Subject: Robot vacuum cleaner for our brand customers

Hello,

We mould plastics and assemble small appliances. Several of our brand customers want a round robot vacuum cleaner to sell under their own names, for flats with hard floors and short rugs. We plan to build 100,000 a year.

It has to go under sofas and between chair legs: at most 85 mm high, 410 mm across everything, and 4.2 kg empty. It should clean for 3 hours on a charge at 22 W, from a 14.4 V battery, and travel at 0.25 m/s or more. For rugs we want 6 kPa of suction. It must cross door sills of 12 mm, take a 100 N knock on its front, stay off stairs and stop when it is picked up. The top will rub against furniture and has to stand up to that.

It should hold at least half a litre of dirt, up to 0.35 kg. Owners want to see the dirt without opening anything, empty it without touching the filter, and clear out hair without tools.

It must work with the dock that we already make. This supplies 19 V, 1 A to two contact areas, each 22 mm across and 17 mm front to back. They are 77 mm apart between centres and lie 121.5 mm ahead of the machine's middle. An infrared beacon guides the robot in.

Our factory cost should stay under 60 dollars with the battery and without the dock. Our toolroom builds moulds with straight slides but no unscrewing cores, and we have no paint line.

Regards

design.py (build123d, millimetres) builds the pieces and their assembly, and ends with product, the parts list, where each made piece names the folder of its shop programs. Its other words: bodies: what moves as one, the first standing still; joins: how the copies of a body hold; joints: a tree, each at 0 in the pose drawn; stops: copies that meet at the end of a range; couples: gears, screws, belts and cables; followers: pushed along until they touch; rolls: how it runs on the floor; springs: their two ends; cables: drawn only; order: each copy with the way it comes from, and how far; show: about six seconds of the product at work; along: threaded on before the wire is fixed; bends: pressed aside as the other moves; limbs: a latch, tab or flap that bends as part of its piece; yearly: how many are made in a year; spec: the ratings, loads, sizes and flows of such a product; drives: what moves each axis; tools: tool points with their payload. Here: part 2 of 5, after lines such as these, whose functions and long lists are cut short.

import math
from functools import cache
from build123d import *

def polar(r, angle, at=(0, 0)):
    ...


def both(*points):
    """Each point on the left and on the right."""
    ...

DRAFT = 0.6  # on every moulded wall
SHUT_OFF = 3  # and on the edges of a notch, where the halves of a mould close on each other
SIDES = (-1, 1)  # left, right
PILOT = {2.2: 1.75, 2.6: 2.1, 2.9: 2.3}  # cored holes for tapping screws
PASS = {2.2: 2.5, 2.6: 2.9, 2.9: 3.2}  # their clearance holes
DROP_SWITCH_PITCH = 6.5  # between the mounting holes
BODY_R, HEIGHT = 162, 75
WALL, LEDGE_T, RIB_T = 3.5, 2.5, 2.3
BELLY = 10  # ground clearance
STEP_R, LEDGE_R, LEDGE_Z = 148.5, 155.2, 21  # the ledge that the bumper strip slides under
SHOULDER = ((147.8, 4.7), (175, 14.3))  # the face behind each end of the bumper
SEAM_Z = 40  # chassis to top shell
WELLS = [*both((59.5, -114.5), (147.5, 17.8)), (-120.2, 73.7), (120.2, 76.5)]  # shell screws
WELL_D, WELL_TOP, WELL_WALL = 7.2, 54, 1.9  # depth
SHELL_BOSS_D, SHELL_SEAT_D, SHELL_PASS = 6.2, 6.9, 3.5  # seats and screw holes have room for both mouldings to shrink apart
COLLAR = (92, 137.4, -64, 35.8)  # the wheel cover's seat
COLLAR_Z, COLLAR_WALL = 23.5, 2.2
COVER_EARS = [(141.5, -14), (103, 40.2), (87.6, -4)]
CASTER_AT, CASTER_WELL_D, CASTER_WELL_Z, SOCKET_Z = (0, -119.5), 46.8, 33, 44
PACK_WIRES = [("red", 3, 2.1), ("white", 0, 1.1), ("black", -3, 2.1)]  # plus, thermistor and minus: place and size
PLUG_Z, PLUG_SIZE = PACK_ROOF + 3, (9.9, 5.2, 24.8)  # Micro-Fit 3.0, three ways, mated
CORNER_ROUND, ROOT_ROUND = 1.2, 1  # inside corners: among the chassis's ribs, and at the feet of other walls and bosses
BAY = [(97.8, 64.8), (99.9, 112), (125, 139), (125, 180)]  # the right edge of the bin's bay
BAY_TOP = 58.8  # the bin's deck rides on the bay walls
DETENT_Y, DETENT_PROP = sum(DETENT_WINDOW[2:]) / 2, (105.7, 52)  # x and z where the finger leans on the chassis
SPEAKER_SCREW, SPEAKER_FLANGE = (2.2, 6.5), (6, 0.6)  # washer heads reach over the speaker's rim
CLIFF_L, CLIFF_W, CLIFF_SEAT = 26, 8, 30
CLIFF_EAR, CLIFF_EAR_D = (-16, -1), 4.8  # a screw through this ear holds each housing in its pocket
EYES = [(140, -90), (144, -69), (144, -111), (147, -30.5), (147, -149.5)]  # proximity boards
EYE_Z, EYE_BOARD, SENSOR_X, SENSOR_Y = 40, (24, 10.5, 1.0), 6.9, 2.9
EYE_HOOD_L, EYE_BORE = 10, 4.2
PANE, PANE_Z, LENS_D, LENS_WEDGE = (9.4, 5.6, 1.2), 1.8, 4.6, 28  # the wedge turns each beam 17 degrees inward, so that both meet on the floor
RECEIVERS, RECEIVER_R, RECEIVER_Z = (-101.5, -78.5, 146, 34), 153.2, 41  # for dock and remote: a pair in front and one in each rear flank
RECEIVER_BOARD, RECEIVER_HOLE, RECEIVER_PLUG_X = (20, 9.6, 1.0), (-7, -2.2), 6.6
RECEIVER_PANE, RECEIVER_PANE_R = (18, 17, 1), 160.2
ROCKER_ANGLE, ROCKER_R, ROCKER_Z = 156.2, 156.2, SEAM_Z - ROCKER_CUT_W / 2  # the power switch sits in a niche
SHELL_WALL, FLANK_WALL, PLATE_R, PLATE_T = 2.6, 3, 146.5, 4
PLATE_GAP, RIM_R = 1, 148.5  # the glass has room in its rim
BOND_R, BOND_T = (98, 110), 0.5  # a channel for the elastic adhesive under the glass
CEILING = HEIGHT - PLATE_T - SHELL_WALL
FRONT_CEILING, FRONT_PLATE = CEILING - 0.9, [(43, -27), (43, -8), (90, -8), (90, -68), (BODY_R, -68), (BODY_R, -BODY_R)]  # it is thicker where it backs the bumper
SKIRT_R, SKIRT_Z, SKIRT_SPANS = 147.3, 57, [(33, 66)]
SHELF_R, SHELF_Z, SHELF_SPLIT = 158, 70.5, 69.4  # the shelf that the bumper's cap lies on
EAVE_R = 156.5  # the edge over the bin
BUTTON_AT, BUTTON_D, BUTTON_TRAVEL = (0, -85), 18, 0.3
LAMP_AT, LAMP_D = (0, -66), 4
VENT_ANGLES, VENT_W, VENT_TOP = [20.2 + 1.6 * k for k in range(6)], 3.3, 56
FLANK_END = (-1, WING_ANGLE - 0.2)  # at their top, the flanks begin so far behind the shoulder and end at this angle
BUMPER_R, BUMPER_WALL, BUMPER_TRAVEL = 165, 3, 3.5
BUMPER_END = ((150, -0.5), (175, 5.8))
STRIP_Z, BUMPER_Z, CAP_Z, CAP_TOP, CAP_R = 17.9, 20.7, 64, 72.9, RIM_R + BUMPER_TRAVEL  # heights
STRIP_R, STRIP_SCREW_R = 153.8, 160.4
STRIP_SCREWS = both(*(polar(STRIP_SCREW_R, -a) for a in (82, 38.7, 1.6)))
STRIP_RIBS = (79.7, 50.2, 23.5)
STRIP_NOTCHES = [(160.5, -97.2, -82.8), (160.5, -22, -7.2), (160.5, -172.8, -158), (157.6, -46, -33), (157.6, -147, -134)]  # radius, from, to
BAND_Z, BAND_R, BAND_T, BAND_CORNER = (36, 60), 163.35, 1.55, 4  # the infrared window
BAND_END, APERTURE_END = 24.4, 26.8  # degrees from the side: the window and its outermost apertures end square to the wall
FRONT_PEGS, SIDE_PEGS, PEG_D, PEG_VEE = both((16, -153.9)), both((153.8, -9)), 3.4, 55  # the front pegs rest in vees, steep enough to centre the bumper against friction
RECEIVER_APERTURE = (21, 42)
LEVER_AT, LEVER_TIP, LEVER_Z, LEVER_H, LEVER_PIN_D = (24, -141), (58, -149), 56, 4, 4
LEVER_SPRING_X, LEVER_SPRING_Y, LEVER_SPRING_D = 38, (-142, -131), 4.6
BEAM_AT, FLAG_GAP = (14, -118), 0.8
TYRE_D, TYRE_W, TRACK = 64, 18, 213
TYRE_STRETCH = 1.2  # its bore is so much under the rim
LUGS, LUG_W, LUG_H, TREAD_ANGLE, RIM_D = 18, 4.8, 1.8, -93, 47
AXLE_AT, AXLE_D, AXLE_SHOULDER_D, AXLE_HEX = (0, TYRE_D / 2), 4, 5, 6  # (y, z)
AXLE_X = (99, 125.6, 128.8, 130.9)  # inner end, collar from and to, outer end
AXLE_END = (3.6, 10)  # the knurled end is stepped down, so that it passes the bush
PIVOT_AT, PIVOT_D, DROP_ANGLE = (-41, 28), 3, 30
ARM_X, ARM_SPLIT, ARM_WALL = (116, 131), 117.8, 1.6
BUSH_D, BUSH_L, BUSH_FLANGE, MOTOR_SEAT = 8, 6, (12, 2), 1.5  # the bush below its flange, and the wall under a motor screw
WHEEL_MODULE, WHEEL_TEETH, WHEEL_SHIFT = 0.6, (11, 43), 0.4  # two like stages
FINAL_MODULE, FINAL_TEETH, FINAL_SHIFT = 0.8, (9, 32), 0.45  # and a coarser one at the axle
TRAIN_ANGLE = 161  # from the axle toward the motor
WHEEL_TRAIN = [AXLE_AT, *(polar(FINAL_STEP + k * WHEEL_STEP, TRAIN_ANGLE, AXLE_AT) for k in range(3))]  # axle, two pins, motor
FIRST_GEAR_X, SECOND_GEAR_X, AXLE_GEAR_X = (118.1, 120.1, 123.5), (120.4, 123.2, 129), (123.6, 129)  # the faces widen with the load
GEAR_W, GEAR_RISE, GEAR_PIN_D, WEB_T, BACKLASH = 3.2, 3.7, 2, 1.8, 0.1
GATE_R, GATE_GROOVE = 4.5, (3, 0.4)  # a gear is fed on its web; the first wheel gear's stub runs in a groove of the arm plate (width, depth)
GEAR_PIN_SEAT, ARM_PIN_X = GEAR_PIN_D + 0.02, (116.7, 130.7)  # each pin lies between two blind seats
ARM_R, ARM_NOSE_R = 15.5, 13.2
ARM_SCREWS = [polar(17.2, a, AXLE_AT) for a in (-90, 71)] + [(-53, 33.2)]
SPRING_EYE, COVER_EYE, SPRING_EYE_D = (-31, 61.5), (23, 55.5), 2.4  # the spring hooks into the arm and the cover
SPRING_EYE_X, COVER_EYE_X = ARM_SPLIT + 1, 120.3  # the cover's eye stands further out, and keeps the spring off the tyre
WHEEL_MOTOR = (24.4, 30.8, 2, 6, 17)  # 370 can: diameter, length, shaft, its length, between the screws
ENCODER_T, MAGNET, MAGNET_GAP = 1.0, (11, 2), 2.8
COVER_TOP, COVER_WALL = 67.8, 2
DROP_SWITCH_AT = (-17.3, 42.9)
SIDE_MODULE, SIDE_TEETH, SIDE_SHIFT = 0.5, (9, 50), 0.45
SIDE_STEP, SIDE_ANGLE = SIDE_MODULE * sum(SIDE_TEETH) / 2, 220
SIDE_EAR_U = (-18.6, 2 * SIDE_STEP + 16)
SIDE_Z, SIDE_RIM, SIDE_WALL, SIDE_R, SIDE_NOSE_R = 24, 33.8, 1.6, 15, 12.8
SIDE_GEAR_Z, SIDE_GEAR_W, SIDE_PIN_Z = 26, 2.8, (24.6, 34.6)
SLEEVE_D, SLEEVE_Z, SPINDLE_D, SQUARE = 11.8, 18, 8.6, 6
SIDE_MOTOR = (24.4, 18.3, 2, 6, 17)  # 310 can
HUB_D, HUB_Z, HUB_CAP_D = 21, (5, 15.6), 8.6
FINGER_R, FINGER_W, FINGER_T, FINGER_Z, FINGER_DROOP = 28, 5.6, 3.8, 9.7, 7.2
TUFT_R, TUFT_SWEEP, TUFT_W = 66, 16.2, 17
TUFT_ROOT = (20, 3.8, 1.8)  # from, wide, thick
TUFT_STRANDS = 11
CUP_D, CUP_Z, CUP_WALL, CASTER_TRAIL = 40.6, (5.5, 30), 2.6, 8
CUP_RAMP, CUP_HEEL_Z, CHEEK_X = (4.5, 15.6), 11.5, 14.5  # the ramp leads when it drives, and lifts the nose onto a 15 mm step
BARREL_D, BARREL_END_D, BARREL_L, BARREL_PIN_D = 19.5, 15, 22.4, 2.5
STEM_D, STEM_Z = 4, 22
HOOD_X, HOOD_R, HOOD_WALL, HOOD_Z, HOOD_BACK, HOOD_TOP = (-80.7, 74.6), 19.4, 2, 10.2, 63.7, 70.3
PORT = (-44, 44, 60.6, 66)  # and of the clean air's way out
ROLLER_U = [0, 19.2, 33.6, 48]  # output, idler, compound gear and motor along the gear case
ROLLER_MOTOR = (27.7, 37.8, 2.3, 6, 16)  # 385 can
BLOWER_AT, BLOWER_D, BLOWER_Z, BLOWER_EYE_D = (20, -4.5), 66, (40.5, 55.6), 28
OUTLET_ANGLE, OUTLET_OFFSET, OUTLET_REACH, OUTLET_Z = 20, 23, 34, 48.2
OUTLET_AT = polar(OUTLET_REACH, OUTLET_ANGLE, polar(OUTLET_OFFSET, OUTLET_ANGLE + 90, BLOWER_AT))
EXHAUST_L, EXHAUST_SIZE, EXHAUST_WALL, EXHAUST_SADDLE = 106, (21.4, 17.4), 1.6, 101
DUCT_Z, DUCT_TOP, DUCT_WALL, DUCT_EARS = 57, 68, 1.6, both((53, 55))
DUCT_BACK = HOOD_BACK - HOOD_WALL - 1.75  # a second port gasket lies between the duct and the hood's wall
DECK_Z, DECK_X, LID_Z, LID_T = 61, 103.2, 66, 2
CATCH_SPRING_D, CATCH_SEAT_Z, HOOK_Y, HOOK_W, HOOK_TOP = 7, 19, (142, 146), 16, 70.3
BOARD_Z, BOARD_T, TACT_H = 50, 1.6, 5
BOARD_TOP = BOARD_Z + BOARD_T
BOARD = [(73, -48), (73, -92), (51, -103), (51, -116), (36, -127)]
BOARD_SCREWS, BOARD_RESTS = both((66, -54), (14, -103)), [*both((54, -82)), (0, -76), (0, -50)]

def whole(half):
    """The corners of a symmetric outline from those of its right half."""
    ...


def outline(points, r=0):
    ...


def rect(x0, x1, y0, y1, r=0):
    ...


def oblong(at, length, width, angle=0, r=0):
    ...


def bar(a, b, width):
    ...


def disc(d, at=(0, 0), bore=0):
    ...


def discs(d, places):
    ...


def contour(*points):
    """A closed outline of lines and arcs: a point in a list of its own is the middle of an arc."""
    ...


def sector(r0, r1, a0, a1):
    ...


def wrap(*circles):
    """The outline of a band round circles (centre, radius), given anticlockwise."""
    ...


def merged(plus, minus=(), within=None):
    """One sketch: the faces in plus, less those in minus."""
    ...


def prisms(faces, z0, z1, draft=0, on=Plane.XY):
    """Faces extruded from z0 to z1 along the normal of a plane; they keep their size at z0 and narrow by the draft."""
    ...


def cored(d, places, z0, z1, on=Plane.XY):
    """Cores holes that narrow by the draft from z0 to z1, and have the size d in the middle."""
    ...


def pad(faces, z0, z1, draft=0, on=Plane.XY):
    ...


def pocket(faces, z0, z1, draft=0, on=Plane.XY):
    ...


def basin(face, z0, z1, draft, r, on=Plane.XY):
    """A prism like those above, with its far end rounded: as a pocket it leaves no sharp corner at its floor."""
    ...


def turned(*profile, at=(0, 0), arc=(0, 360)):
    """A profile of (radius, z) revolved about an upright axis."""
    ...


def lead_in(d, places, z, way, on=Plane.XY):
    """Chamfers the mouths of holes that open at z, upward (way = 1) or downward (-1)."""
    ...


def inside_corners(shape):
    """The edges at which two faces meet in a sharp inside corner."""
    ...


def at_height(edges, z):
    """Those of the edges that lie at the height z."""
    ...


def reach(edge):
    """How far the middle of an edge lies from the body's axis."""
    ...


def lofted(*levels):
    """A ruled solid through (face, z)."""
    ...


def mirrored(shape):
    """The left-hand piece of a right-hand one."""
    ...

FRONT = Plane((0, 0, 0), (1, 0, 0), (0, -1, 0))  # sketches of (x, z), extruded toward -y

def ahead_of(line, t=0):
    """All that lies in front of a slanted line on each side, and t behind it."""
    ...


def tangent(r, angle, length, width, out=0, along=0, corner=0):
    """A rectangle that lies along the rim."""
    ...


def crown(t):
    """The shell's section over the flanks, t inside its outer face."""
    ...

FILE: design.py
def vents():
    return prisms([tangent(BODY_R - 1, a, VENT_W, 8) for a in VENT_ANGLES], SEAM_Z - 1, VENT_TOP, SHUT_OFF)


def receiver_notches():
    """A notch in each rear flank, with a bed for its pane."""
    wide, high, _ = RECEIVER_PANE
    rear, top = RECEIVERS[2:], SEAM_Z + high + 0.2
    with BuildPart() as beds:
        pad([tangent(RECEIVER_PANE_R, a, wide + 0.6, 8) for a in rear], SEAM_Z, top, SHUT_OFF)
        add(prisms([tangent(RECEIVER_PANE_R + 3, a, 2 * wide, 6) for a in rear], SEAM_Z, top, DRAFT), mode=Mode.INTERSECT)
    return [*beds.solids(), *prisms([tangent(RECEIVER_PANE_R - 1.5, a, wide - 4, 6) for a in rear], SEAM_Z, SEAM_Z + high - 2, SHUT_OFF)]


def peg_slots():
    """Room for the bumper to go back and sideways; the slots' front edges are its forward stop."""
    r, way = PEG_D / 2, BUMPER_TRAVEL + 0.2
    rise, apex = math.tan(math.radians(PEG_VEE)), r / math.cos(math.radians(PEG_VEE))
    half = way / rise + r
    vees = [outline([(x + u, y + v) for u, v in whole([(0, -apex), (half, half * rise - apex), (half, way + r)])], r - 0.2) for x, y in FRONT_PEGS]
    return [*vees, *(rect(x - math.copysign(way + r, x), math.copysign(BODY_R, x), y - r, y + way + r, 1) for x, y in SIDE_PEGS)]


def over_bin(r):
    return sector(r, 180, FLANK_END[1], 180 - FLANK_END[1])


def shell_openings():
    """The flanks end at the bumper and at the bin."""
    return [*prisms(ahead_of(SHOULDER, FLANK_END[0]), SHELF_SPLIT, SEAM_Z - 3, -SHUT_OFF), *prisms(over_bin(100), CEILING, SEAM_Z - 3, -SHUT_OFF)]


@cache
def make_top_shell():
    bed, shelf = HEIGHT - PLATE_T, SHELF_Z - SHELL_WALL + 0.1
    with BuildPart() as flanks:
        add(crown(0))
        add(crown(FLANK_WALL), mode=Mode.SUBTRACT)
        with BuildPart(mode=Mode.PRIVATE) as ends:
            pad(merged([ahead_of(SHOULDER, 2.2)], [ahead_of(SHOULDER, -2), disc(2 * RIM_R)], disc(340)), SEAM_Z, HEIGHT, -DRAFT)
            add(crown(1), mode=Mode.INTERSECT)
        add(ends.part)
        add(shell_openings(), mode=Mode.SUBTRACT)
        pocket(ahead_of(SHOULDER, FLANK_END[0]), SHELF_SPLIT, HEIGHT + 1, -DRAFT)
        pocket(over_bin(EAVE_R), CEILING, HEIGHT + 1, -DRAFT)
        pocket(disc(2 * RIM_R - 1), CEILING, HEIGHT + 1)
        add([*vents(), *receiver_notches()], mode=Mode.SUBTRACT)
    with BuildPart() as front:
        add(turned((PLATE_R, shelf), (SHELF_R, shelf), (SHELF_R, SHELF_Z), (PLATE_R, SHELF_Z), arc=(90, 450)))
        add(prisms(ahead_of(SHOULDER, 1.4), SEAM_Z, HEIGHT), mode=Mode.INTERSECT)
    boss_z = WELL_TOP + LEDGE_T - 0.6
    motor_y = roller_case_point(ROLLER_U[3], 0)[0]
    with BuildPart() as shell:
        add(turned((0, CEILING), (RIM_R + 0.04, CEILING), (RIM_R - 0.04, HEIGHT), (0, HEIGHT), arc=(90, 450)))
        add([flanks.part, front.part])
        top = HEIGHT - FLANK_WALL + 0.4
        pad(merged([disc(2 * PLATE_R + 1)], within=outline(whole(FRONT_PLATE))), FRONT_CEILING, CEILING + 1)
        pad([sector(SKIRT_R - SHELL_WALL, SKIRT_R, a, b) for start, end in SKIRT_SPANS for a, b in ((-end, -start), (start - 180, end - 180))], CEILING, SKIRT_Z, DRAFT)
        pad(discs(SHELL_BOSS_D, WELLS), boss_z, top, -DRAFT)
        pad([rect(s * (DECK_X + 3.9), s * (DECK_X + 5.3), BAY[0][1], 100) for s in SIDES], BAY_TOP + 1, top, -DRAFT)  # guides of the bin
        # the feet of skirts, bosses and guides are rounded, and so are the corners at the shoulders
        corners = inside_corners(shell.part).filter_by(lambda edge: edge.length > 9)
        feet, rim = corners.filter_by(lambda edge: reach(edge) < PLATE_R - 1), corners.filter_by(lambda edge: reach(edge) > SKIRT_R - 0.1)
        shoulders = rim.filter_by(lambda edge: 0 < (edge @ 0.5).Y < SHOULDER[1][1] and (edge @ 0.5).Z < SHELF_Z - 0.5)
        fillet(at_height(feet, FRONT_CEILING) + feet.filter_by_position(Axis.Y, BAY[0][1], BODY_R) + at_height(rim, shelf) + shoulders, ROOT_ROUND)
        add([
            *prisms(disc(BUTTON_D + 3.6, BUTTON_AT), FRONT_CEILING - 0.5, top), *prisms(disc(LAMP_D + 3, LAMP_AT), CEILING - 5, top, -DRAFT),
            *prisms(discs(3.6, both(LEVER_AT)), LEVER_Z + LEVER_H + 0.3, top, -DRAFT),  # keep the levers down
            *prisms([tangent(r, a, 1.3, 5, out=-1, along=8) for r, a in EYES], EYE_Z + EYE_BOARD[1] + 0.1, SHELF_SPLIT, -DRAFT),  # keep the proximity boards down
            *prisms(oblong(polar(EXHAUST_SADDLE, OUTLET_ANGLE, OUTLET_AT), 1.3, 14, OUTLET_ANGLE), OUTLET_Z + exhaust_size(EXHAUST_SADDLE)[1] / 2, top, -DRAFT),
            *prisms([tangent(ROCKER_R - 3, ROCKER_ANGLE, 1.3, 4.6, along=4 * s) for s in SIDES], SEAM_Z, top, -DRAFT),  # keep the power switch down
            *prisms(disc(14, BLOWER_AT, 11.4), DUCT_TOP, top),
            *prisms([rect(s * (DECK_X - 4), s * (DECK_X - 2.6), BAY[0][1], 83) for s in SIDES], DECK_Z + 0.4, top, -DRAFT),  # keep the bin down
            *prisms([rect(s * (DECK_X + 1), s * (DECK_X + 4.4), DETENT_Y - 0.7, DETENT_Y + 0.7) for s in SIDES], DECK_Z + 0.15, top, -DRAFT),  # and its detents
        ])
        add([
            *prisms(disc(2 * PLATE_R), bed, HEIGHT, -DRAFT), *prisms(discs(PILOT[2.9] + 0.12, WELLS), boss_z, CEILING + 1, DRAFT),
            *prisms(disc(BUTTON_D + 0.4, BUTTON_AT), CEILING - 2, HEIGHT, DRAFT), *prisms(disc(LAMP_D, LAMP_AT), CEILING - 6, HEIGHT), *prisms(disc(LAMP_D + 3.4, LAMP_AT), bed - 1, HEIGHT),
            *prisms(peg_slots(), shelf - 1, SHELF_Z), *prisms(disc(2 * BOND_R[1], bore=2 * BOND_R[0]), bed, bed - BOND_T, 45),
            *prisms(rect(-HOOK_W / 2 - 2, HOOK_W / 2 + 2, HOOK_Y[0] - 2, HOOK_Y[1] - 0.05), CEILING - 1, bed),  # the bin's hook catches here
            *prisms(rect(PORT[0] - 7, PORT[1] + 7, DUCT_BACK - 2, HOOD_BACK + 3, 1), CEILING - 1, bed),  # room for the port's wall and gaskets
            *prisms(oblong((HOOD_X[0] + ROLLER_MOTOR[1] / 2, motor_y), ROLLER_MOTOR[1] + 4, 16, 0, 2), CEILING - 1, CEILING + 1.2),  # and for the roller's motor
        ], mode=Mode.SUBTRACT)
    return shell.part


def make_faceplate():
    """Toughened glass, printed black behind, with arrised edges."""
    with BuildPart() as plate:
        pad(merged([disc(2 * (PLATE_R - PLATE_GAP))], [disc(BUTTON_D + 0.8, BUTTON_AT), disc(LAMP_D + 0.3, LAMP_AT)]), 0, PLATE_T)
        chamfer(plate.edges().group_by(Axis.Z)[-1], 0.3)
    return plate.part


def make_receiver_window():
    wide, high, thick = RECEIVER_PANE
    lean = high * math.tan(math.radians(SHUT_OFF))
    with BuildPart() as pane:
        pad(outline(whole([(wide / 2, 0), (wide / 2 - lean, high)]), 0.5), 0, thick)
    return pane.part


def make_button():
    """It rests on the switch, with 0.5 of room over its flange, so that no tolerance can hold the switch down."""
    r, flange, foot = BUTTON_D / 2, FRONT_CEILING - 1, BOARD_TOP + TACT_H
    with BuildPart() as button:
        add(turned((0, foot), (1.6, foot), (1.8, HEIGHT - 1.8), (r - 1.7, HEIGHT - 1.8), (r - 1.5, flange - 1.2), (r + 1.6, flange - 1.2), (r + 1.6, flange), (r, flange), (r - 0.1, HEIGHT - 0.4), (r - 0.5, HEIGHT), (0, HEIGHT)))
    return button.part


def make_light_pipe():
    """Its collar lies between the shell and the faceplate."""
    r, top = LAMP_D / 2, HEIGHT - PLATE_T
    with BuildPart() as pipe:
        add(turned((0, BOARD_TOP + 3), (r - 0.3, BOARD_TOP + 3), (r - 0.05, top - 1), (r + 1, top - 1), (r + 1, top), (r, top), (r - 0.05, HEIGHT), (0, HEIGHT)))
    return pipe.part


# ---------------------------------------------------------------- bumper


def bumper_r(z):
    """Inner and outer radius of the bumper's wall."""
    lean = (z - BUMPER_Z) * math.tan(math.radians(DRAFT))
    return BUMPER_R - BUMPER_WALL + lean, BUMPER_R - lean


def band_corners(band):
    return [edge for edge in band.edges().filter_by(GeomType.LINE) if abs((edge % 0).Z) < 0.5]


def band_recess():
    """The bed of the infrared window"""
    with BuildPart() as bed:
        pad(sector(BAND_R, 195, BAND_END - 180, -BAND_END), 0, HEIGHT)
        add(prisms(rect(-200, 200, *BAND_Z), 40, 200, -DRAFT / 4, FRONT), mode=Mode.INTERSECT)
        fillet(band_corners(bed), BAND_CORNER)
    return bed.part


def apertures():
    """A hole in front of each proximity board, and a tall one in front of each receiver"""
    spans = [(x - w, x + w) for _, a in EYES for x, w in [(polar(STRIP_SCREW_R, a)[0], 13 * abs(math.sin(math.radians(a))))]]
    holes = [rect(*span, EYE_Z - 1, EYE_Z + 9, 2) for span in spans[:3]]
    holes += [rect(s * spans[3][0], s * BUMPER_R, EYE_Z - 1, EYE_Z + 9, 2) for s in SIDES]
    holes += [rect(s * RECEIVER_APERTURE[0], s * RECEIVER_APERTURE[1], RECEIVER_Z + 1, BAND_Z[1] - 2, 2) for s in SIDES]
    with BuildPart() as openings:
        pad(holes, 40, 200, -DRAFT / 4, FRONT)
        add(prisms(sector(100, 195, APERTURE_END - 180, -APERTURE_END), 0, HEIGHT), mode=Mode.INTERSECT)
    return openings.solids()


@cache
def make_bumper():
    (i0, o0), (i1, o1) = bumper_r(BUMPER_Z), bumper_r(CAP_Z)
    with BuildPart() as bumper:
        add(turned((i0, BUMPER_Z), (o0, BUMPER_Z), (o1, CAP_Z), (i1 + 0.9, CAP_Z), (i1 + 0.9, CAP_Z + 1.2), (i1, CAP_Z + 1.2), arc=(-185, 5)))
        add(prisms(ahead_of(BUMPER_END), BUMPER_Z - 1, HEIGHT, DRAFT), mode=Mode.INTERSECT)
        pad([wrap((p, 2.6), ((p[0] * 1.01, p[1] * 1.01), 2.5)) for p in STRIP_SCREWS], BUMPER_Z, BUMPER_Z + 8, DRAFT)
        cored(PILOT[2.2], STRIP_SCREWS, BUMPER_Z, BUMPER_Z + 8)
        add([band_recess(), *apertures()], mode=Mode.SUBTRACT)
    return bumper.part


def make_bumper_window():
    with BuildPart() as window:
        pad(sector(BAND_R, BAND_R + BAND_T, BAND_END - 179.8, -BAND_END - 0.2), BAND_Z[0] + 0.15, BAND_Z[1] - 0.15)
        fillet(band_corners(window), BAND_CORNER)
    return window.part

def make_bumper_cap():
    inner, outer = bumper_r(CAP_Z)
    under = SHELF_Z + 0.2
    with BuildPart() as cap:
        add(turned((inner + 0.95, CAP_Z), (outer, CAP_Z), (outer - 0.1, CAP_TOP - 4), [(outer - 1.3, CAP_TOP - 1.2)], (outer - 4.1, CAP_TOP), (CAP_R + 0.6, CAP_TOP), (CAP_R, CAP_TOP - 0.6), (CAP_R, under),
                   (inner - 1.8, under), [(inner - 0.6, under - 0.5)], (inner - 0.1, under - 1.7), (inner, CAP_Z + 1.25), (inner + 0.95, CAP_Z + 1.25), arc=(-185, 5)))
        add(prisms(ahead_of(BUMPER_END, -0.45), CAP_Z - 1, HEIGHT, DRAFT), mode=Mode.INTERSECT)
        pad(discs(PEG_D, [*FRONT_PEGS, *SIDE_PEGS]), under + 1, SHELF_Z - SHELL_WALL + 0.2)
    return cap.part


def make_bumper_strip():
    face = STRIP_Z + 0.6
    notches = [contour(polar(STRIP_R - 1, a0 - 0.3), polar(r - 1.2, a0 + 0.9), [polar(r - 0.35, a0 + 1.25)], polar(r, a0 + 1.9), [polar(r, (a0 + a1) / 2)], polar(r, a1 - 1.9), [polar(r - 0.35, a1 - 1.25)],
                       polar(r - 1.2, a1 - 0.9), polar(STRIP_R - 1, a1 + 0.3), polar(STRIP_R - 5, (a0 + a1) / 2)) for r, a0, a1 in STRIP_NOTCHES]
    with BuildPart() as strip:
        add(turned((STRIP_R, face), (BUMPER_R - 2.2, face), (BUMPER_R - 2, STRIP_Z), (BUMPER_R - 1, STRIP_Z), (BUMPER_R, STRIP_Z + 1), (BUMPER_R, BUMPER_Z), (STRIP_R, BUMPER_Z), arc=(-185, 5)))
        add(prisms(ahead_of(BUMPER_END), BELLY, SEAM_Z), mode=Mode.INTERSECT)
        pad([tangent(BUMPER_R - 4.4, b, 1.3, 5.6) for a in STRIP_RIBS for b in (-a, a - 180)], STRIP_Z + 0.1, face + 0.1)
        pocket(notches, BELLY, SEAM_Z)
        pocket(discs(4.9, STRIP_SCREWS), BELLY, BUMPER_Z - 1.2)
        pocket(discs(PASS[2.2], STRIP_SCREWS), BELLY, SEAM_Z)
    return strip.part


@cache
def make_right_lever():
    """About its pivot, with the arm's underside on z = 0"""
    px, py = LEVER_AT
    tip, seat, flag_y = (LEVER_TIP[0] - px, LEVER_TIP[1] - py), (LEVER_SPRING_X - px, LEVER_SPRING_Y[0] - py), BEAM_AT[1] - py
    tip_r = bumper_r(LEVER_Z)[0] - math.hypot(*LEVER_TIP)
    with BuildPart() as lever:
        pad(merged([disc(7), bar((0, 0), tip, 2.6), disc(2 * tip_r, tip), rect(seat[0] - 3, seat[0] + 3, seat[1] - 2.6, seat[1]), rect(-1.1, 1.1, 0, flag_y + 0.8), rect(BEAM_AT[0] + FLAG_GAP - px, 0, flag_y - 0.8, flag_y + 0.8)]), 0, LEVER_H, DRAFT)
        pad(disc(LEVER_PIN_D), 0, -12, DRAFT)
        pad(oblong((seat[0], seat[1] + 0.6), 2.4, 2.4), 0.8, LEVER_H - 0.8)  # centres the spring
        cored(2, [(0, 0)], LEVER_H, -9)
    return lever.part


def make_left_lever():
    return mirrored(make_right_lever())


def coil(outer, wire, length):
    with BuildPart() as tube:
        pad(disc(outer, bore=outer - 2 * wire), 0, length)
    return tube.part


def exhaust_size(u):
    """Width and height of the exhaust duct, u behind the blower's outlet."""
    return [size - 2 * u * math.tan(math.radians(DRAFT)) for size in EXHAUST_SIZE]


# ---------------------------------------------------------------- gears


def teeth(module, count, shift=0, gap_first=False):
    """An involute gear's outline, 20 degrees, with round roots and a tooth (or a gap) on +x."""
    pressure, pitch_r = math.radians(20), module * count / 2
    base, root, tip = pitch_r * math.cos(pressure), pitch_r - (1.25 - shift) * module, pitch_r + (1 + shift - 0.12 * (count < 12)) * module
    involute = lambda r: math.tan(a := math.acos(min(base / r, 1))) - a
    thick = module * (math.pi / 2 + 2 * shift * math.tan(pressure)) - BACKLASH * (0.25 if count < 17 else 0.75)
    half = lambda r: math.degrees(thick / 2 / pitch_r + involute(pitch_r) - involute(r))
    foot = root + 0.25 * module
    start = base if base - foot > 0.1 else foot
    radii, points = (start, start + 0.45 * (tip - start), tip), []
    for k in range(count):
        a = 360 / count * (k + 0.5 * gap_first)
        up, down = ([polar(r, a + s * half(r)) for r in radii] for s in SIDES)
        feet = [[polar(foot, a + s * half(start))] if start > foot else [] for s in SIDES]
        points += [*feet[0], up[0], [up[1]], up[2], down[2], [down[1]], down[0], *feet[1], [polar(root, a + 180 / count)]]
    return contour(*points)


def web(module, count, hub_d):
    """The ring that is cored out between a gear's hub and rim."""
    return disc(module * (count - 7.5), bore=hub_d)


def compound_gear(large, small, width, length):
    """A wheel on z = 0 that takes the drive from -x, and a pinion above it that passes it on to +x; each is (module, teeth, shift)."""
    with BuildPart() as gear:
        pad(teeth(*large, gap_first=large[1] % 2 == 0), 0, width)
        pad(teeth(*small), width, length)
        if width > 2:
            pocket(web(*large[:2], 6), 0, width - WEB_T, DRAFT)
        pocket(disc(GEAR_PIN_D + 0.08), 0, length)
    return gear.part


def pinion(module, count, shift, width, shaft):
    with BuildPart() as gear:
        pad(teeth(module, count, shift), 0, width)
        pocket(disc(shaft - 0.03), 0, width)
    return gear.part


def hexagon(across):
    return outline([polar(across / math.sqrt(3), 60 * k) for k in range(6)])


def make_wheel_gear():
    start, face, end = FIRST_GEAR_X
    return compound_gear((WHEEL_MODULE, WHEEL_TEETH[1], -WHEEL_SHIFT), (WHEEL_MODULE, WHEEL_TEETH[0], WHEEL_SHIFT), round(face - start, 1), end - start)


def make_second_wheel_gear():
    start, face, end = SECOND_GEAR_X
    return compound_gear((WHEEL_MODULE, WHEEL_TEETH[1], -WHEEL_SHIFT), (FINAL_MODULE, FINAL_TEETH[0], FINAL_SHIFT), face - start, end - start)


def make_axle_gear():
    start, end = AXLE_GEAR_X
    with BuildPart() as gear:
        pad(teeth(FINAL_MODULE, FINAL_TEETH[1], -FINAL_SHIFT, gap_first=True), 0, end - start)
        pocket(web(FINAL_MODULE, FINAL_TEETH[1], 11), 0, end - start - 2.4, DRAFT)
        pocket(disc(AXLE_SHOULDER_D - 0.04), 0, end - start)
        pocket(hexagon(AXLE_HEX - 0.04), AXLE_X[1] - start, end - start)
    return gear.part


# ---------------------------------------------------------------- bought parts


def dowel(d, length):
    with BuildPart() as pin:
        pad(disc(d), 0, length)
        chamfer(pin.edges().filter_by(GeomType.CIRCLE), 0.1 * d)
    return pin.part


@cache
def screw(d, length, tapping=True):
    """A pan head screw with a cross recess; it bears on z = 0."""
    head, high = (0.95 * d, 0.83 * d) if tapping else (d, 0.8 * d)
    point = [(0.1 * d, -length), (d / 2, 0.8 * d - length)] if tapping else [(0.38 * d, -length), (d / 2, 0.12 * d - length)]
    with BuildPart() as body:
        add(turned((0, -length), *point, (d / 2, 0), (head, 0), (head, 0.5 * high), [(0.86 * head, 0.82 * high)], (0.6 * head, high), (0, high)))
        add([lofted((oblong((0, 0), 0.3 * d, 0.2 * d, a), 0.25 * high), (oblong((0, 0), 1.15 * d, 0.26 * d, a), high + 0.01)) for a in (0, 90)], mode=Mode.SUBTRACT)
    return body.part


def make_speaker_screw():
    """A tapping screw with a washer head"""
    (d, length), (flange, thick) = SPEAKER_SCREW, SPEAKER_FLANGE
    with BuildPart() as body:
        add(screw(d, length))
        pad(disc(flange, bore=d), 0, thick)
    return body.part


def motor_can(size, thread, boss=6.2):
    """A brushed can motor, its front on z = 0 and its two terminals behind"""
    d, length, shaft, _, between = size
    with BuildPart() as can:
        add(turned((shaft / 2 + 0.05, 1.5), (boss / 2, 1.5), (boss / 2, 0), (d / 2 - 0.6, 0), (d / 2, -0.6), (d / 2, 2 - length), (d / 2 - 0.4, 2 - length), (d / 2 - 0.4, -length), (shaft / 2 + 0.05, -length)))
        pocket(discs(thread, both((between / 2, 0))), 0, -3)
        pad([oblong(p, 0.4, 1.6) for p in both((d / 2 - 3.2, 0))], -length, -length - 2.6)
    return can.part


def motor_shaft(size, tail=0):
    with BuildPart() as rotor:
        pad(disc(size[2]), size[3], -size[1] - tail)
    return rotor.part


def ring(outer, bore, length):
    with BuildPart() as body:
        pad(disc(outer, bore=bore), 0, length)
    return body.part


def make_bush():
    """Its flange lies on z = 0"""
    with BuildPart() as bush:
        pad(disc(BUSH_D, bore=AXLE_D + 0.03), -BUSH_L, 0)
        pad(disc(BUSH_FLANGE[0], bore=AXLE_D + 0.03), 0, BUSH_FLANGE[1])
    return bush.part


def ball_bearing(size):
    """Its outer and its inner ring"""
    bore, inner, outer, width = size
    return ring(outer, inner, width), ring(inner, bore, width)


def make_battery_plug():
    """An in-line plug in its socket, on the pack's three leads"""
    wide, thick, long = PLUG_SIZE
    with BuildPart() as housing:
        pad(oblong((0, 0), wide + 1, thick + 1, 0, 0.6), 0, long - 8)
        pad(oblong((0, 0), wide, thick, 0, 0.4), long - 8, long)
        pad(oblong((0, thick / 2 + 0.8), 3.4, 1.8), long - 12, long)  # the latch
        pocket([disc(d + 0.1, (x, 0)) for _, x, d in PACK_WIRES], 0, long)
    return housing.part


def make_tact_switch():
    with BuildPart() as case:
        pad(oblong((0, 0), 6, 6, 0, 0.3), 0, 3.5)
        pocket(disc(3.6), 1.7 - BUTTON_TRAVEL, 4)
        pocket(disc(4.6), 1.7 - BUTTON_TRAVEL, 2.5)
    return case.part


def make_tact_plunger():
    with BuildPart() as plunger:
        pad(disc(3.5), 1.7, TACT_H)
        pad(disc(4.5), 1.7, 2.5)
    return plunger.part


def make_beam_switch():
    """Slotted optical switch, 5 mm gap"""
    with BuildPart() as fork:
        pad(oblong((0, 0), 6, 13.6, 0, 0.4), 0, 10)
        pocket(oblong((0, 0), 7, 5), 2.8, 11)
    return fork.part


def make_e_clip():
    with BuildPart() as clip:
        pad(merged([disc(7, bore=3.2)], [outline([(0, 1.35), (1, 1.35), (4, 2.2), (4, -2.2), (1, -1.35), (0, -1.35)])]), 0, 0.6)
    return clip.part


# ---------------------------------------------------------------- circuit boards


def make_main_board():
    with BuildPart() as board:
        pad(merged([outline(whole(BOARD), 2)], discs(3, BOARD_SCREWS)), 0, BOARD_T)
    return board.part


def make_sensor_board():
    """The diode and the phototransistor stand on the x axis, on top."""
    long, wide, thick = EYE_BOARD
    with BuildPart() as board:
        pad(merged([rect(-long / 2, long / 2, -SENSOR_Y, wide - SENSOR_Y)], [disc(PASS[2.2] - 0.1)]), 0, thick)
        fillet(board.edges().filter_by(Axis.Z).group_by(Axis.Y)[-1], 2.5)
    return board.part


def make_receiver_board():
    """The receiver stands in its middle and looks toward -y."""
    long, wide, thick = RECEIVER_BOARD
    with BuildPart() as board:
        pad(merged([oblong((0, 0), long, wide, 0, 1)], [disc(PASS[2.2] - 0.1, (RECEIVER_HOLE[0], -RECEIVER_HOLE[1]))]), 0, thick)
    return board.part


def make_encoder_board():
    with BuildPart() as board:
        pad(merged([disc(WHEEL_MOTOR[0])], [disc(4), *discs(2, both((WHEEL_MOTOR[0] / 2 - 3.2, 0)))]), 0, ENCODER_T)
    return board.part


# ---------------------------------------------------------------- wheel module: sketches are (y, z), extruded along x


def dropped(point, angle=DROP_ANGLE):
    """Where a point of the arm goes when the wheel drops."""
    dy, dz = point[0] - PIVOT_AT[0], point[1] - PIVOT_AT[1]
    return polar(math.hypot(dy, dz), math.degrees(math.atan2(dz, dy)) - angle, PIVOT_AT)


def arm_outline(t):
    axle, _, first, motor = WHEEL_TRAIN
    return wrap((axle, ARM_R - t), (first, ARM_R + 0.05 - t), (motor, ARM_NOSE_R - t), ((PIVOT_AT[0] - 3, PIVOT_AT[1] + 2), 5.5 - t))


def arm_lugs():
    inward = lambda p: polar(3, math.degrees(math.atan2(WHEEL_TRAIN[1][1] - p[1], WHEEL_TRAIN[1][0] - p[0])), p)
    return [*discs(5, ARM_SCREWS), bar(ARM_SCREWS[2], inward(ARM_SCREWS[2]), 3)]


def wheel_motor_screws():
    return [polar(WHEEL_MOTOR[4] / 2, TRAIN_ANGLE + 90 * s, WHEEL_TRAIN[3]) for s in SIDES]


@cache
def make_right_arm_plate():
    axle, second, first, motor = WHEEL_TRAIN
    x0, inner = ARM_X[0], COLLAR[0] + COLLAR_WALL + 0.6
    with BuildPart() as plate:
        pad(merged([arm_outline(0), *arm_lugs(), disc(14, PIVOT_AT)]), x0, ARM_SPLIT, on=Plane.YZ)
        pad(disc(13, PIVOT_AT), x0, x0 - 2.4, 45, Plane.YZ)  # spreads the pivot's load
        pad(disc(11.6, axle), x0, ARM_SPLIT - BUSH_L, DRAFT, Plane.YZ)  # seat of the bush
        pad(merged([disc(6.8, PIVOT_AT), bar(PIVOT_AT, polar(8, 10, PIVOT_AT), 1.6)]), x0, inner, DRAFT, Plane.YZ)  # with a fin that keeps dirt from the motor
        pad(disc(4.4, second), ARM_SPLIT, SECOND_GEAR_X[0] - 0.1, DRAFT, Plane.YZ)
        pad(disc(4.4, first), ARM_SPLIT, FIRST_GEAR_X[0] - 0.1, on=Plane.YZ)
        pocket(disc(PIVOT_D + 0.08, PIVOT_AT), inner, ARM_SPLIT, -DRAFT, Plane.YZ)  # it bears at its far end
        pocket(disc(2 * GATE_R + GATE_GROOVE[0], first, 2 * GATE_R - GATE_GROOVE[0]), ARM_SPLIT - GATE_GROOVE[1], ARM_SPLIT, on=Plane.YZ)
        pocket(discs(5.4, wheel_motor_screws()), x0 + MOTOR_SEAT, ARM_SPLIT, on=Plane.YZ)
        pocket([disc(BUSH_D - 0.05, axle), disc(6.3, motor), *discs(PASS[2.2], ARM_SCREWS), *discs(2.8, wheel_motor_screws())], inner - 1, ARM_X[1], on=Plane.YZ)
        pocket(discs(GEAR_PIN_SEAT, (second, first)), ARM_PIN_X[0], ARM_X[1], on=Plane.YZ)
        for d, at, x in ((BUSH_D - 0.05, axle, ARM_SPLIT), (GEAR_PIN_SEAT, second, SECOND_GEAR_X[0] - 0.1), (GEAR_PIN_SEAT, first, FIRST_GEAR_X[0] - 0.1)):
            lead_in(d, [at], x, 1, Plane.YZ)
    return plate.part


@cache
def make_right_arm_case():
    axle, second, first, motor = WHEEL_TRAIN
    x1, floor = ARM_X[1], ARM_X[1] - ARM_WALL
    with BuildPart() as case:
        pad(arm_outline(0), ARM_SPLIT, x1, DRAFT, Plane.YZ)
        add(basin(arm_outline(ARM_WALL), ARM_SPLIT, floor, DRAFT, ARM_WALL / 2, Plane.YZ), mode=Mode.SUBTRACT)
        pad(discs(5, ARM_SCREWS), ARM_SPLIT, x1, DRAFT, Plane.YZ)
        pad(bar(ARM_SCREWS[2], polar(4, 30, ARM_SCREWS[2]), 2.4), ARM_SPLIT, x1, DRAFT, Plane.YZ)
        pad(disc(6.6, PIVOT_AT), floor + 0.5, ARM_SPLIT, DRAFT, Plane.YZ)
        pad(disc(6.6, PIVOT_AT), floor + 0.5, COLLAR[1] - COLLAR_WALL - 0.6, DRAFT, Plane.YZ)
        pad(disc(4.4, first), floor + 0.5, FIRST_GEAR_X[2] + 0.1, DRAFT, Plane.YZ)
        pad(merged([wrap((SPRING_EYE, 3.2), (polar(7, -100, SPRING_EYE), 5))], [arm_outline(0.8)]), ARM_SPLIT, ARM_SPLIT + 2, on=Plane.YZ)  # the spring's eye
        pocket(disc(PIVOT_D + 0.08, PIVOT_AT), COLLAR[1] - COLLAR_WALL - 0.6, ARM_SPLIT, -DRAFT, Plane.YZ)
        cored(PILOT[2.2] - 0.05, ARM_SCREWS, ARM_SPLIT, x1, Plane.YZ)
        pad(disc(4.4, second), floor, floor - 0.3, on=Plane.YZ)
        pad(discs(4.4, (second, first)), x1, ARM_PIN_X[1] + 0.9, on=Plane.YZ)
        pocket([disc(SPRING_EYE_D, SPRING_EYE), disc(AXLE_D + 0.08, axle)], ARM_SPLIT - 1, x1 + 5, on=Plane.YZ)
        pocket(discs(GEAR_PIN_SEAT, (second, first)), ARM_SPLIT, ARM_PIN_X[1] + 0.05, on=Plane.YZ)
        for d, at, x in ((AXLE_D + 0.08, axle, floor), (GEAR_PIN_SEAT, second, floor - 0.3), (GEAR_PIN_SEAT, first, FIRST_GEAR_X[2] + 0.1)):
            lead_in(d, [at], x, -1, Plane.YZ)
    return case.part


def cover_section(t):
    rear, top = COLLAR[3] - 0.2 - t, COVER_TOP - t
    return contour((COLLAR[2] - 5, COLLAR_Z - 1), (rear + 0.01, COLLAR_Z - 1), (rear - 0.25, 44), [polar(rear - 12.25, 45, (12, 44.1))], (12, top), (COLLAR[2] - 5, top))


def cover_body(t):
    x0, x1, y0, y1 = COLLAR
    with BuildPart() as body:
        pad(rect(x0 + 0.2 + t, x1 - 0.2 - t, y0 - 4, y1 + 4), COLLAR_Z - t, HEIGHT, DRAFT)
        add(prisms(cover_section(t), x0 - 1, x1 + 1, on=Plane.YZ), mode=Mode.INTERSECT)
        flanks, foot, front = body.faces().filter_by(Axis.X, tolerance=1), body.faces().sort_by(Axis.Z)[0], body.faces().sort_by(Axis.Y)[0]
        fillet(flanks.edges() - foot.edges() - front.edges(), 1.5 * COVER_WALL - t)
    return body.part


def cover_front():
    """The cover is open in front, where a wall of the chassis closes it."""
    x0, x1, y0, _ = COLLAR
    return prisms(rect(x0 - 9, x1 + 9, y0 - 9, y0 + COLLAR_WALL), COLLAR_Z, HEIGHT, -SHUT_OFF)


def motor_slot():
    """The motor swings in this slot, and meets its end at full drop."""
    y, z = dropped(WHEEL_TRAIN[3])
    r = WHEEL_MOTOR[0] / 2
    return rect(COLLAR[2] - 8, y + r, z - r - 0.5, z + r + 1.3, 4)


def drop_switch_pins():
    return [(DROP_SWITCH_AT[0], DROP_SWITCH_AT[1] + s * DROP_SWITCH_PITCH / 2) for s in SIDES]


@cache
def make_right_wheel_cover():
    x0, x1, y0, y1 = COLLAR
    stop = ARM_SCREWS[1]
    with BuildPart() as cover:
        add(cover_body(0))
        add(cover_body(COVER_WALL), mode=Mode.SUBTRACT)
        with BuildPart(mode=Mode.PRIVATE) as ribs:
            pad(rect(ARM_X[1] - 6, x1 - 1, stop[0] - 1, stop[0] + 1), stop[1] + 2.43, HEIGHT, -DRAFT)  # the arm rides against this rib
            pad(rect(COVER_EYE_X - 0.9, COVER_EYE_X + 0.9, COVER_EYE[0] - 3.2, y1), COVER_EYE[1] - 3.5, HEIGHT, -DRAFT)  # takes the spring
            add(cover_body(1), mode=Mode.INTERSECT)
        add(ribs.part)
        walls = [(x1 - 1.2, COVER_EARS[0][1]), (COVER_EARS[1][0], y1 - 1.2), (x0 + 1.2, COVER_EARS[2][1])]
        pad(merged([*discs(6.4, COVER_EARS), *(bar(p, q, 6.3) for p, q in zip(COVER_EARS, walls))]), COLLAR_Z, COLLAR_Z + 2)
        add([*cover_front(), *prisms(rect(x0 - 9, x1 + 9, y0 - 9, y1 + 9), COLLAR_Z - 3, COLLAR_Z)], mode=Mode.SUBTRACT)
        pocket(discs(PASS[2.6], COVER_EARS), COLLAR_Z, COLLAR_Z + 3)
        pad(rect(DROP_SWITCH_AT[0] - 5, DROP_SWITCH_AT[0] + 2, DROP_SWITCH_AT[1] - 6.4, DROP_SWITCH_AT[1] + 6.4), x0 + 0.2, x0 + 1.5, on=Plane.YZ)
        pad(discs(2.04, drop_switch_pins()), x0 + 0.3, x0 - 5, on=Plane.YZ)
        pocket(motor_slot(), x0 - 1, x0 + 4, on=Plane.YZ)
        pocket(disc(PIVOT_D - 0.02, PIVOT_AT), x0 - 1, x1 + 1, on=Plane.YZ)
        pocket(disc(SPRING_EYE_D, COVER_EYE), COVER_EYE_X - 2, x1 + 1, on=Plane.YZ)
    return cover.part


def make_left_arm_plate():
    return mirrored(make_right_arm_plate())


def make_left_arm_case():
    return mirrored(make_right_arm_case())


def make_left_wheel_cover():
    return mirrored(make_right_wheel_cover())


def make_axle():
    """Along z from its inner end, which is knurled for the wheel; the hexagon takes the gear"""
    collar, collar_end, end = (x - AXLE_X[0] for x in AXLE_X[1:])
    r, tip, step = AXLE_D / 2, AXLE_END[0] / 2, AXLE_END[1]
    with BuildPart() as axle:
        add(turned((0, 0), (tip - 0.4, 0), (tip, 0.4), (tip, step), (r, step + 0.5), (r, end - 0.3), (r - 0.3, end), (0, end)))
        pad(disc(AXLE_SHOULDER_D), ARM_SPLIT + BUSH_FLANGE[1] + 0.15 - AXLE_X[0], collar)  # bears on the bush
        pad(hexagon(AXLE_HEX), collar, collar_end)
    return axle.part


def tyre_keys():
    """Ribs on the rim carry the torque into the tyre"""
    return [oblong(polar(RIM_D / 2, 60 * k), 1.8, 2, 60 * k) for k in range(6)]


def make_wheel_hub():
    """Its closed inner side lies on z = 0."""
    r, start, end = RIM_D / 2, AXLE_X[0] - (TRACK - TYRE_W) / 2, ARM_SPLIT - BUSH_L - 0.3 - (TRACK - TYRE_W) / 2
    with BuildPart() as hub:
        pad(disc(RIM_D), TYRE_W - 1.2, 0, DRAFT)
        pad(disc(RIM_D + 2.4), TYRE_W - 1.2, TYRE_W)  # the tyre's shoulder
        pad(tyre_keys(), TYRE_W - 1.2, 3, DRAFT)
        pocket(disc(RIM_D - 7), TYRE_W, 3.2, DRAFT)
        pad(disc(9), 2, end, DRAFT)
        pad([bar(polar(3, 60 * k), polar(r - 1.5, 60 * k), RIB_T) for k in range(6)], 2, end, DRAFT)
        grip, step = AXLE_END[0] / 2 - 0.03, start + AXLE_END[1]
        add(turned((0, start), (grip, start), (grip, start + 6), (grip + 0.04, step - 0.4), (AXLE_D / 2 + 0.03, step + 0.2), (AXLE_D / 2 + 0.06, end - 0.5), (AXLE_D / 2 + 0.4, end), (0, end)), mode=Mode.SUBTRACT)
    return hub.part


def make_tyre():
    """Two staggered rows of lugs."""
    root, half = TYRE_D / 2 - LUG_H, math.degrees(LUG_W / TYRE_D)
    row = lambda first: contour(*(p for k in range(LUGS) for a in [360 / LUGS * (k + first)] for p in (
        polar(root, a - half - 0.5), polar(TYRE_D / 2, a - half), [polar(TYRE_D / 2, a)], polar(TYRE_D / 2, a + half), polar(root, a + half + 0.5), [polar(root, a + 180 / LUGS)])))
    with BuildPart() as tyre:
        pad(row(0.5), 0, TYRE_W / 2)
        pad(row(0), TYRE_W / 2, TYRE_W)
        pocket(disc(RIM_D - TYRE_STRETCH), TYRE_W - 1.2, 0, DRAFT)
        pocket(disc(RIM_D + 2.4 - TYRE_STRETCH), TYRE_W - 1.2, TYRE_W)
        pocket(tyre_keys(), TYRE_W - 1.2, 3, DRAFT)
    return tyre.part


# ---------------------------------------------------------------- side brush: about its spindle, the motor toward +x


def side_outline(t):
    waist = ((SIDE_STEP, 0), SIDE_R + 0.05 - t)
    return wrap(((0, 0), SIDE_R - t), waist, ((2 * SIDE_STEP, 0), SIDE_NOSE_R - t), waist)


def side_flange():
    ears = [(u, 0) for u in SIDE_EAR_U]
    return merged([side_outline(0), *discs(6.4, ears), bar(*ears, 6.3)], discs(PASS[2.6], ears))


def make_side_gear_case():
    floor = SIDE_Z + SIDE_WALL
    with BuildPart() as case:
        add(basin(side_outline(0), SIDE_RIM - SIDE_WALL, SIDE_Z, 2 * DRAFT, 1.25 * SIDE_WALL))
        pad(side_flange(), SIDE_RIM - SIDE_WALL, SIDE_RIM)
        add(basin(side_outline(SIDE_WALL - 0.1), SIDE_RIM, floor, 1.5 * DRAFT, SIDE_WALL / 2), mode=Mode.SUBTRACT)
        pad(disc(SLEEVE_D), SIDE_Z, SLEEVE_Z, DRAFT)
        fillet(inside_corners(case).filter_by_position(Axis.Z, SIDE_Z, SIDE_Z), SIDE_WALL / 2)
        pad([disc(SLEEVE_D), disc(4, (SIDE_STEP, 0))], floor, SIDE_GEAR_Z - 0.1)
        pad(disc(5, (SIDE_STEP, 0)), SIDE_Z, SIDE_Z - 0.3)
        pocket(disc(SPINDLE_D + 0.2), SIDE_GEAR_Z, SLEEVE_Z, DRAFT)
        pocket(disc(GEAR_PIN_SEAT, (SIDE_STEP, 0)), SIDE_PIN_Z[0], SIDE_GEAR_Z)
        lead_in(GEAR_PIN_SEAT, [(SIDE_STEP, 0)], SIDE_GEAR_Z - 0.1, 1)
        lead_in(SPINDLE_D + 0.2, [(0, 0)], SIDE_GEAR_Z - 0.1, 1)
    return case.part


def side_motor_screws():
    return [(2 * SIDE_STEP, s * SIDE_MOTOR[4] / 2) for s in SIDES]


def make_side_gear_lid():
    with BuildPart() as lid:
        pad(side_flange(), SIDE_RIM, SIDE_RIM + SIDE_WALL)
        pad(merged([side_outline(SIDE_WALL)], [side_outline(SIDE_WALL + 1), oblong((2 * SIDE_STEP, 0), 7, 30)]), SIDE_RIM, SIDE_RIM - 1)
        pad(disc(4.6, (SIDE_STEP, 0)), SIDE_RIM, SIDE_GEAR_Z + 2 * SIDE_GEAR_W + 0.85)
        pocket([disc(2.4), disc(6.3, (2 * SIDE_STEP, 0)), *discs(2.2, side_motor_screws())], SIDE_GEAR_Z, SIDE_RIM + SIDE_WALL)
        pocket(disc(GEAR_PIN_SEAT, (SIDE_STEP, 0)), SIDE_GEAR_Z, SIDE_PIN_Z[1] + 0.05)
        lead_in(GEAR_PIN_SEAT, [(SIDE_STEP, 0)], SIDE_GEAR_Z + 2 * SIDE_GEAR_W + 0.85, -1)
        lead_in(2.4, [(0, 0)], SIDE_RIM, -1)
    return lid.part


def make_side_gear():
    """Drawn with its wheel on z = 0; it is fitted pinion down."""
    return compound_gear((SIDE_MODULE, SIDE_TEETH[1], -SIDE_SHIFT), (SIDE_MODULE, SIDE_TEETH[0], SIDE_SHIFT), SIDE_GEAR_W, 2 * SIDE_GEAR_W + 0.7)


def make_brush_spindle():
    top, shoulder, foot = SIDE_GEAR_Z + SIDE_GEAR_W, HUB_Z[1], HUB_Z[0] + 3.4
    with BuildPart() as spindle:
        pad(teeth(SIDE_MODULE, SIDE_TEETH[1], -SIDE_SHIFT, gap_first=True), SIDE_GEAR_Z, top)
        pad(disc(SPINDLE_D), SIDE_GEAR_Z, shoulder, DRAFT)
        pad(oblong((0, 0), SQUARE, SQUARE, 0, 1), shoulder, foot, DRAFT)
        pad(disc(3.4), top, SIDE_RIM - 0.15, DRAFT)
        pad(disc(2.3), SIDE_RIM - 0.15, SIDE_RIM + SIDE_WALL)
        pocket(web(SIDE_MODULE, SIDE_TEETH[1], 10), top, top - 1, DRAFT)
        pocket(disc(3.4), foot, top - 1.6, DRAFT)
    return spindle.part


def finger(k):
    """The place of a brush arm: x runs outward and down along it."""
    return Location((0, 0, FINGER_Z), 120 * k) * Location((0, 0, 0), (0, FINGER_DROOP, 0))


@cache
def make_tuft():
    """A bundle of nylon bristles that fans out and trails behind its arm."""
    start, wide, thick = TUFT_ROOT
    steps, n = (0.25, 0.62, 1), TUFT_STRANDS

    def fibre(share, f):  # share: across the bundle, -0.5 to 0.5; f: along it
        x, y, slope = FINGER_R + (TUFT_R - FINGER_R) * f, TUFT_SWEEP * f * f, math.degrees(math.atan(1.3 * TUFT_SWEEP * f / (TUFT_R - FINGER_R)))
        return polar(share * (wide + (TUFT_W - wide) * f), slope + 90, (x, y))

    points = [(start, -wide / 2), fibre(-0.5, 0), [fibre(-0.5, 0.5)]]
    for k in range(n):
        low, high, cleft = k / n - 0.5 + 0.17 / n * (k > 0), (k + 1) / n - 0.5 - 0.17 / n * (k < n - 1), (k + 1) / n - 0.5
        points += [fibre(low, 1), fibre(high, 1)]
        if k < n - 1:
            points += [[fibre(cleft - 0.11 / n, steps[1])], fibre(cleft, steps[0]), [fibre(cleft + 0.11 / n, steps[1])]]
    with BuildPart() as tuft:
        pad(contour(*points, [fibre(0.5, 0.5)], fibre(0.5, 0), (start, wide / 2)), -thick / 2, thick / 2)
    return tuft.part


def make_brush_hub():
    r, (z0, z1), (start, wide, thick) = HUB_D / 2, HUB_Z, TUFT_ROOT
    with BuildPart() as hub:
        add(turned((0, z0), (HUB_CAP_D / 2, z0), (HUB_CAP_D / 2, z0 + 0.3), [(r - 2.5, z0 + 1)], (r, z0 + 3.2), (r - 0.1, z1), (0, z1)))
        add([prisms(rect(r - 3, FINGER_R, -FINGER_W / 2, FINGER_W / 2), -FINGER_T / 2, FINGER_T / 2)[0].moved(finger(k)) for k in range(3)])
        pocket(disc(HUB_D - 3.4, bore=11.4), z1, z0 + 3.4, DRAFT)
        pocket(oblong((0, 0), SQUARE - 0.25, SQUARE - 0.25, 0, 1), z1, z0 + 3, DRAFT)  # stretched over the spindle
        add([prisms(rect(start, FINGER_R + 1, -wide / 2, wide / 2), -thick / 2, thick / 2)[0].moved(finger(k)) for k in range(3)], mode=Mode.SUBTRACT)
    return hub.part


# ---------------------------------------------------------------- caster, about its stem


def barrel_room(t):
    half, r = BARREL_L / 2 + 0.5 + t, BARREL_D / 2 + 1.4 + t
    return prisms(contour((-half, -25), (half, -25), (half, r - CASTER_TRAIL - 2.4), [(0, r - CASTER_TRAIL + 1)], (-half, r - CASTER_TRAIL - 2.4)), STEM_Z + t, 2, -DRAFT)[0]


def under_cup(t):
    """The space under the cup's heel, sole and ramp, and the notch at each end of the axle, grown by t."""
    r, sole, (foot, nose), y = CUP_D / 2 + 0.7, CUP_Z[0] + t, CUP_RAMP, -CASTER_TRAIL
    section = outline([(-r, 0), (r, 0), (r, nose + 1.2 * t), (foot - 0.3 * t, sole), (y - 3.2 + t, sole), (y - 5 + t, CUP_HEEL_Z + t), (-r, CUP_HEEL_Z + t)])
    notches = [rect(s * (CHEEK_X - t), s * r, y - 7, y + 3 + t) for s in SIDES]
    return [*prisms(section, -r, r, on=Plane.YZ), *prisms(notches, CUP_HEEL_Z + 0.6 + t, 1, -DRAFT)]

@cache
def make_caster_cup():
    r, (z0, z1), axle = CUP_D / 2, CUP_Z, (-CASTER_TRAIL, BARREL_D / 2)
    with BuildPart() as room:
        pad(disc(CUP_D - 2 * CUP_WALL), z1, z0, DRAFT)
        add([barrel_room(CUP_WALL), *under_cup(CUP_WALL)], mode=Mode.SUBTRACT)
    with BuildPart() as cup:
        add(turned((0, z0), (r - 2.2, z0), [(r - 0.85, z0 + 0.6)], (r - 0.25, z0 + 2), (r, z1), (0, z1), arc=(-90, 270)))
        add([room.part, barrel_room(0), *under_cup(0)], mode=Mode.SUBTRACT)
        pad(disc(9), STEM_Z + 1, CASTER_WELL_Z - 0.5, DRAFT)
        pad([oblong((s * (CHEEK_X + 0.3), axle[0] + k * 2.6), 2.4, 1) for s in SIDES for k in SIDES], z0 + 1.5, CUP_HEEL_Z + 1, -DRAFT)  # the jaws beside the axle's ends
        pocket(disc(STEM_D - 0.06), STEM_Z - 1, CASTER_WELL_Z)
        pocket(disc(BARREL_PIN_D - 0.05, axle), -25, 25, on=Plane.YZ)  # closed eyes for the axle
    return cup.part


def headed_pin(d, length):
    """Its head bears on z = 0"""
    r = d / 2
    with BuildPart() as pin:
        add(turned((0, -0.8), (r + 0.5, -0.8), (r + 0.7, -0.6), (r + 0.7, 0), (r, 0), (r, length - 0.4), (r - 0.3, length), (0, length)))
    return pin.part


def make_caster_axle():
    return headed_pin(BARREL_PIN_D, 2 * CHEEK_X)


def make_caster_barrel():
    half, bore = BARREL_L / 2, BARREL_PIN_D / 2 + 0.03
    with BuildPart() as barrel:
        add(turned((bore, 0), (bore + 0.12, -half - 0.3), (2.9, -half - 0.3), (3.1, -1), (BARREL_END_D / 2 - 1.3, -1), (BARREL_END_D / 2 - 1.1, -half), (BARREL_END_D / 2, -half), [(BARREL_D / 2, 0)],
                   (BARREL_END_D / 2, half), (BARREL_END_D / 2 - 1.1, half), (BARREL_END_D / 2 - 1.3, 1), (3.1, 1), (2.9, half + 0.3), (bore + 0.12, half + 0.3)))
    return barrel.part


def make_caster_stem():
    """Its head bears on z = 0; a knurl holds it in the cup and a clip in the chassis"""
    r, groove = STEM_D / 2, SOCKET_Z + 0.1 - STEM_Z
    with BuildPart() as stem:
        add(turned((0, -1.4), (3.2, -1.4), (3.5, -1.1), (3.5, 0), (r, 0), (r, groove), (1.6, groove), (1.6, groove + 0.7), (r, groove + 0.7), (r, groove + 1.7), (r - 0.4, groove + 2.1), (0, groove + 2.1)))
    return stem.part


def make_cliff_housing():
    """An opaque cup with one chamber for the diode and one for the phototransistor, each over its own pane; it stands on z = 0."""
    top, (long, wide, _), places = CLIFF_SEAT - LEDGE_Z, PANE, both((SENSOR_X, 0))
    with BuildPart() as housing:
        pad(oblong((0, 0), CLIFF_L + 0.06, CLIFF_W + 0.06, 0, 1.5), 0, top + 1.5, -DRAFT)
        ears = [oblong((0, 0), CLIFF_L + 3, CLIFF_W - 4), disc(CLIFF_EAR_D, CLIFF_EAR), bar(CLIFF_EAR, (0, CLIFF_EAR[1]), CLIFF_EAR_D)]
        pad(merged(ears, [disc(PASS[2.2], CLIFF_EAR)]), top, top + 1.5)
        pocket([oblong(p, long, wide, 0, 1) for p in places], top + 1.5, PANE_Z + 1.2, DRAFT)
        pocket([oblong(p, long + 0.7, wide + 0.2, 0, 0.6) for p in both((SENSOR_X - 0.25, 0))], 0, PANE_Z, DRAFT)  # with room for the stub of each pane's gate
        pocket(discs(LENS_D + 0.2, places), 0, top)
        cored(PILOT[2.2], [(0, 0)], top + 1.5, 1.8)
    return housing.part


def make_cliff_lens():
    """A pane below z = 0 with a lens under it, and a wedge above it that is thick toward -x."""
    long, wide, thick = PANE
    r, high = LENS_D / 2, 0.2 + LENS_D * math.tan(math.radians(LENS_WEDGE))
    with BuildPart() as lens:
        pad(disc(LENS_D), 0, high, DRAFT)
        pocket(outline([(-r, high), (r, 0.2), (r, high)]), -r, r, on=FRONT)
        pad(oblong((0, 0), long, wide, 0, 0.5), -thick, 0)
        add(turned((0, -thick - 0.5), [(1.4, -thick - 0.32)], (r, -thick), (0, -thick)))
    return lens.part


def make_eye_hood():
    """Two opaque tubes keep a proximity board's diode from its phototransistor; it stands on z = 0"""
    places = both((SENSOR_X, 0))
    with BuildPart() as hood:
        pad(merged([*discs(EYE_BORE + 2.2, places), disc(4.8), bar(*places, 1.6)]), 0, EYE_HOOD_L, DRAFT)
        pocket(discs(EYE_BORE, places), 0, EYE_HOOD_L, DRAFT)
        cored(PILOT[2.2], [(0, 0)], 0, EYE_HOOD_L - 1.5)
    return hood.part
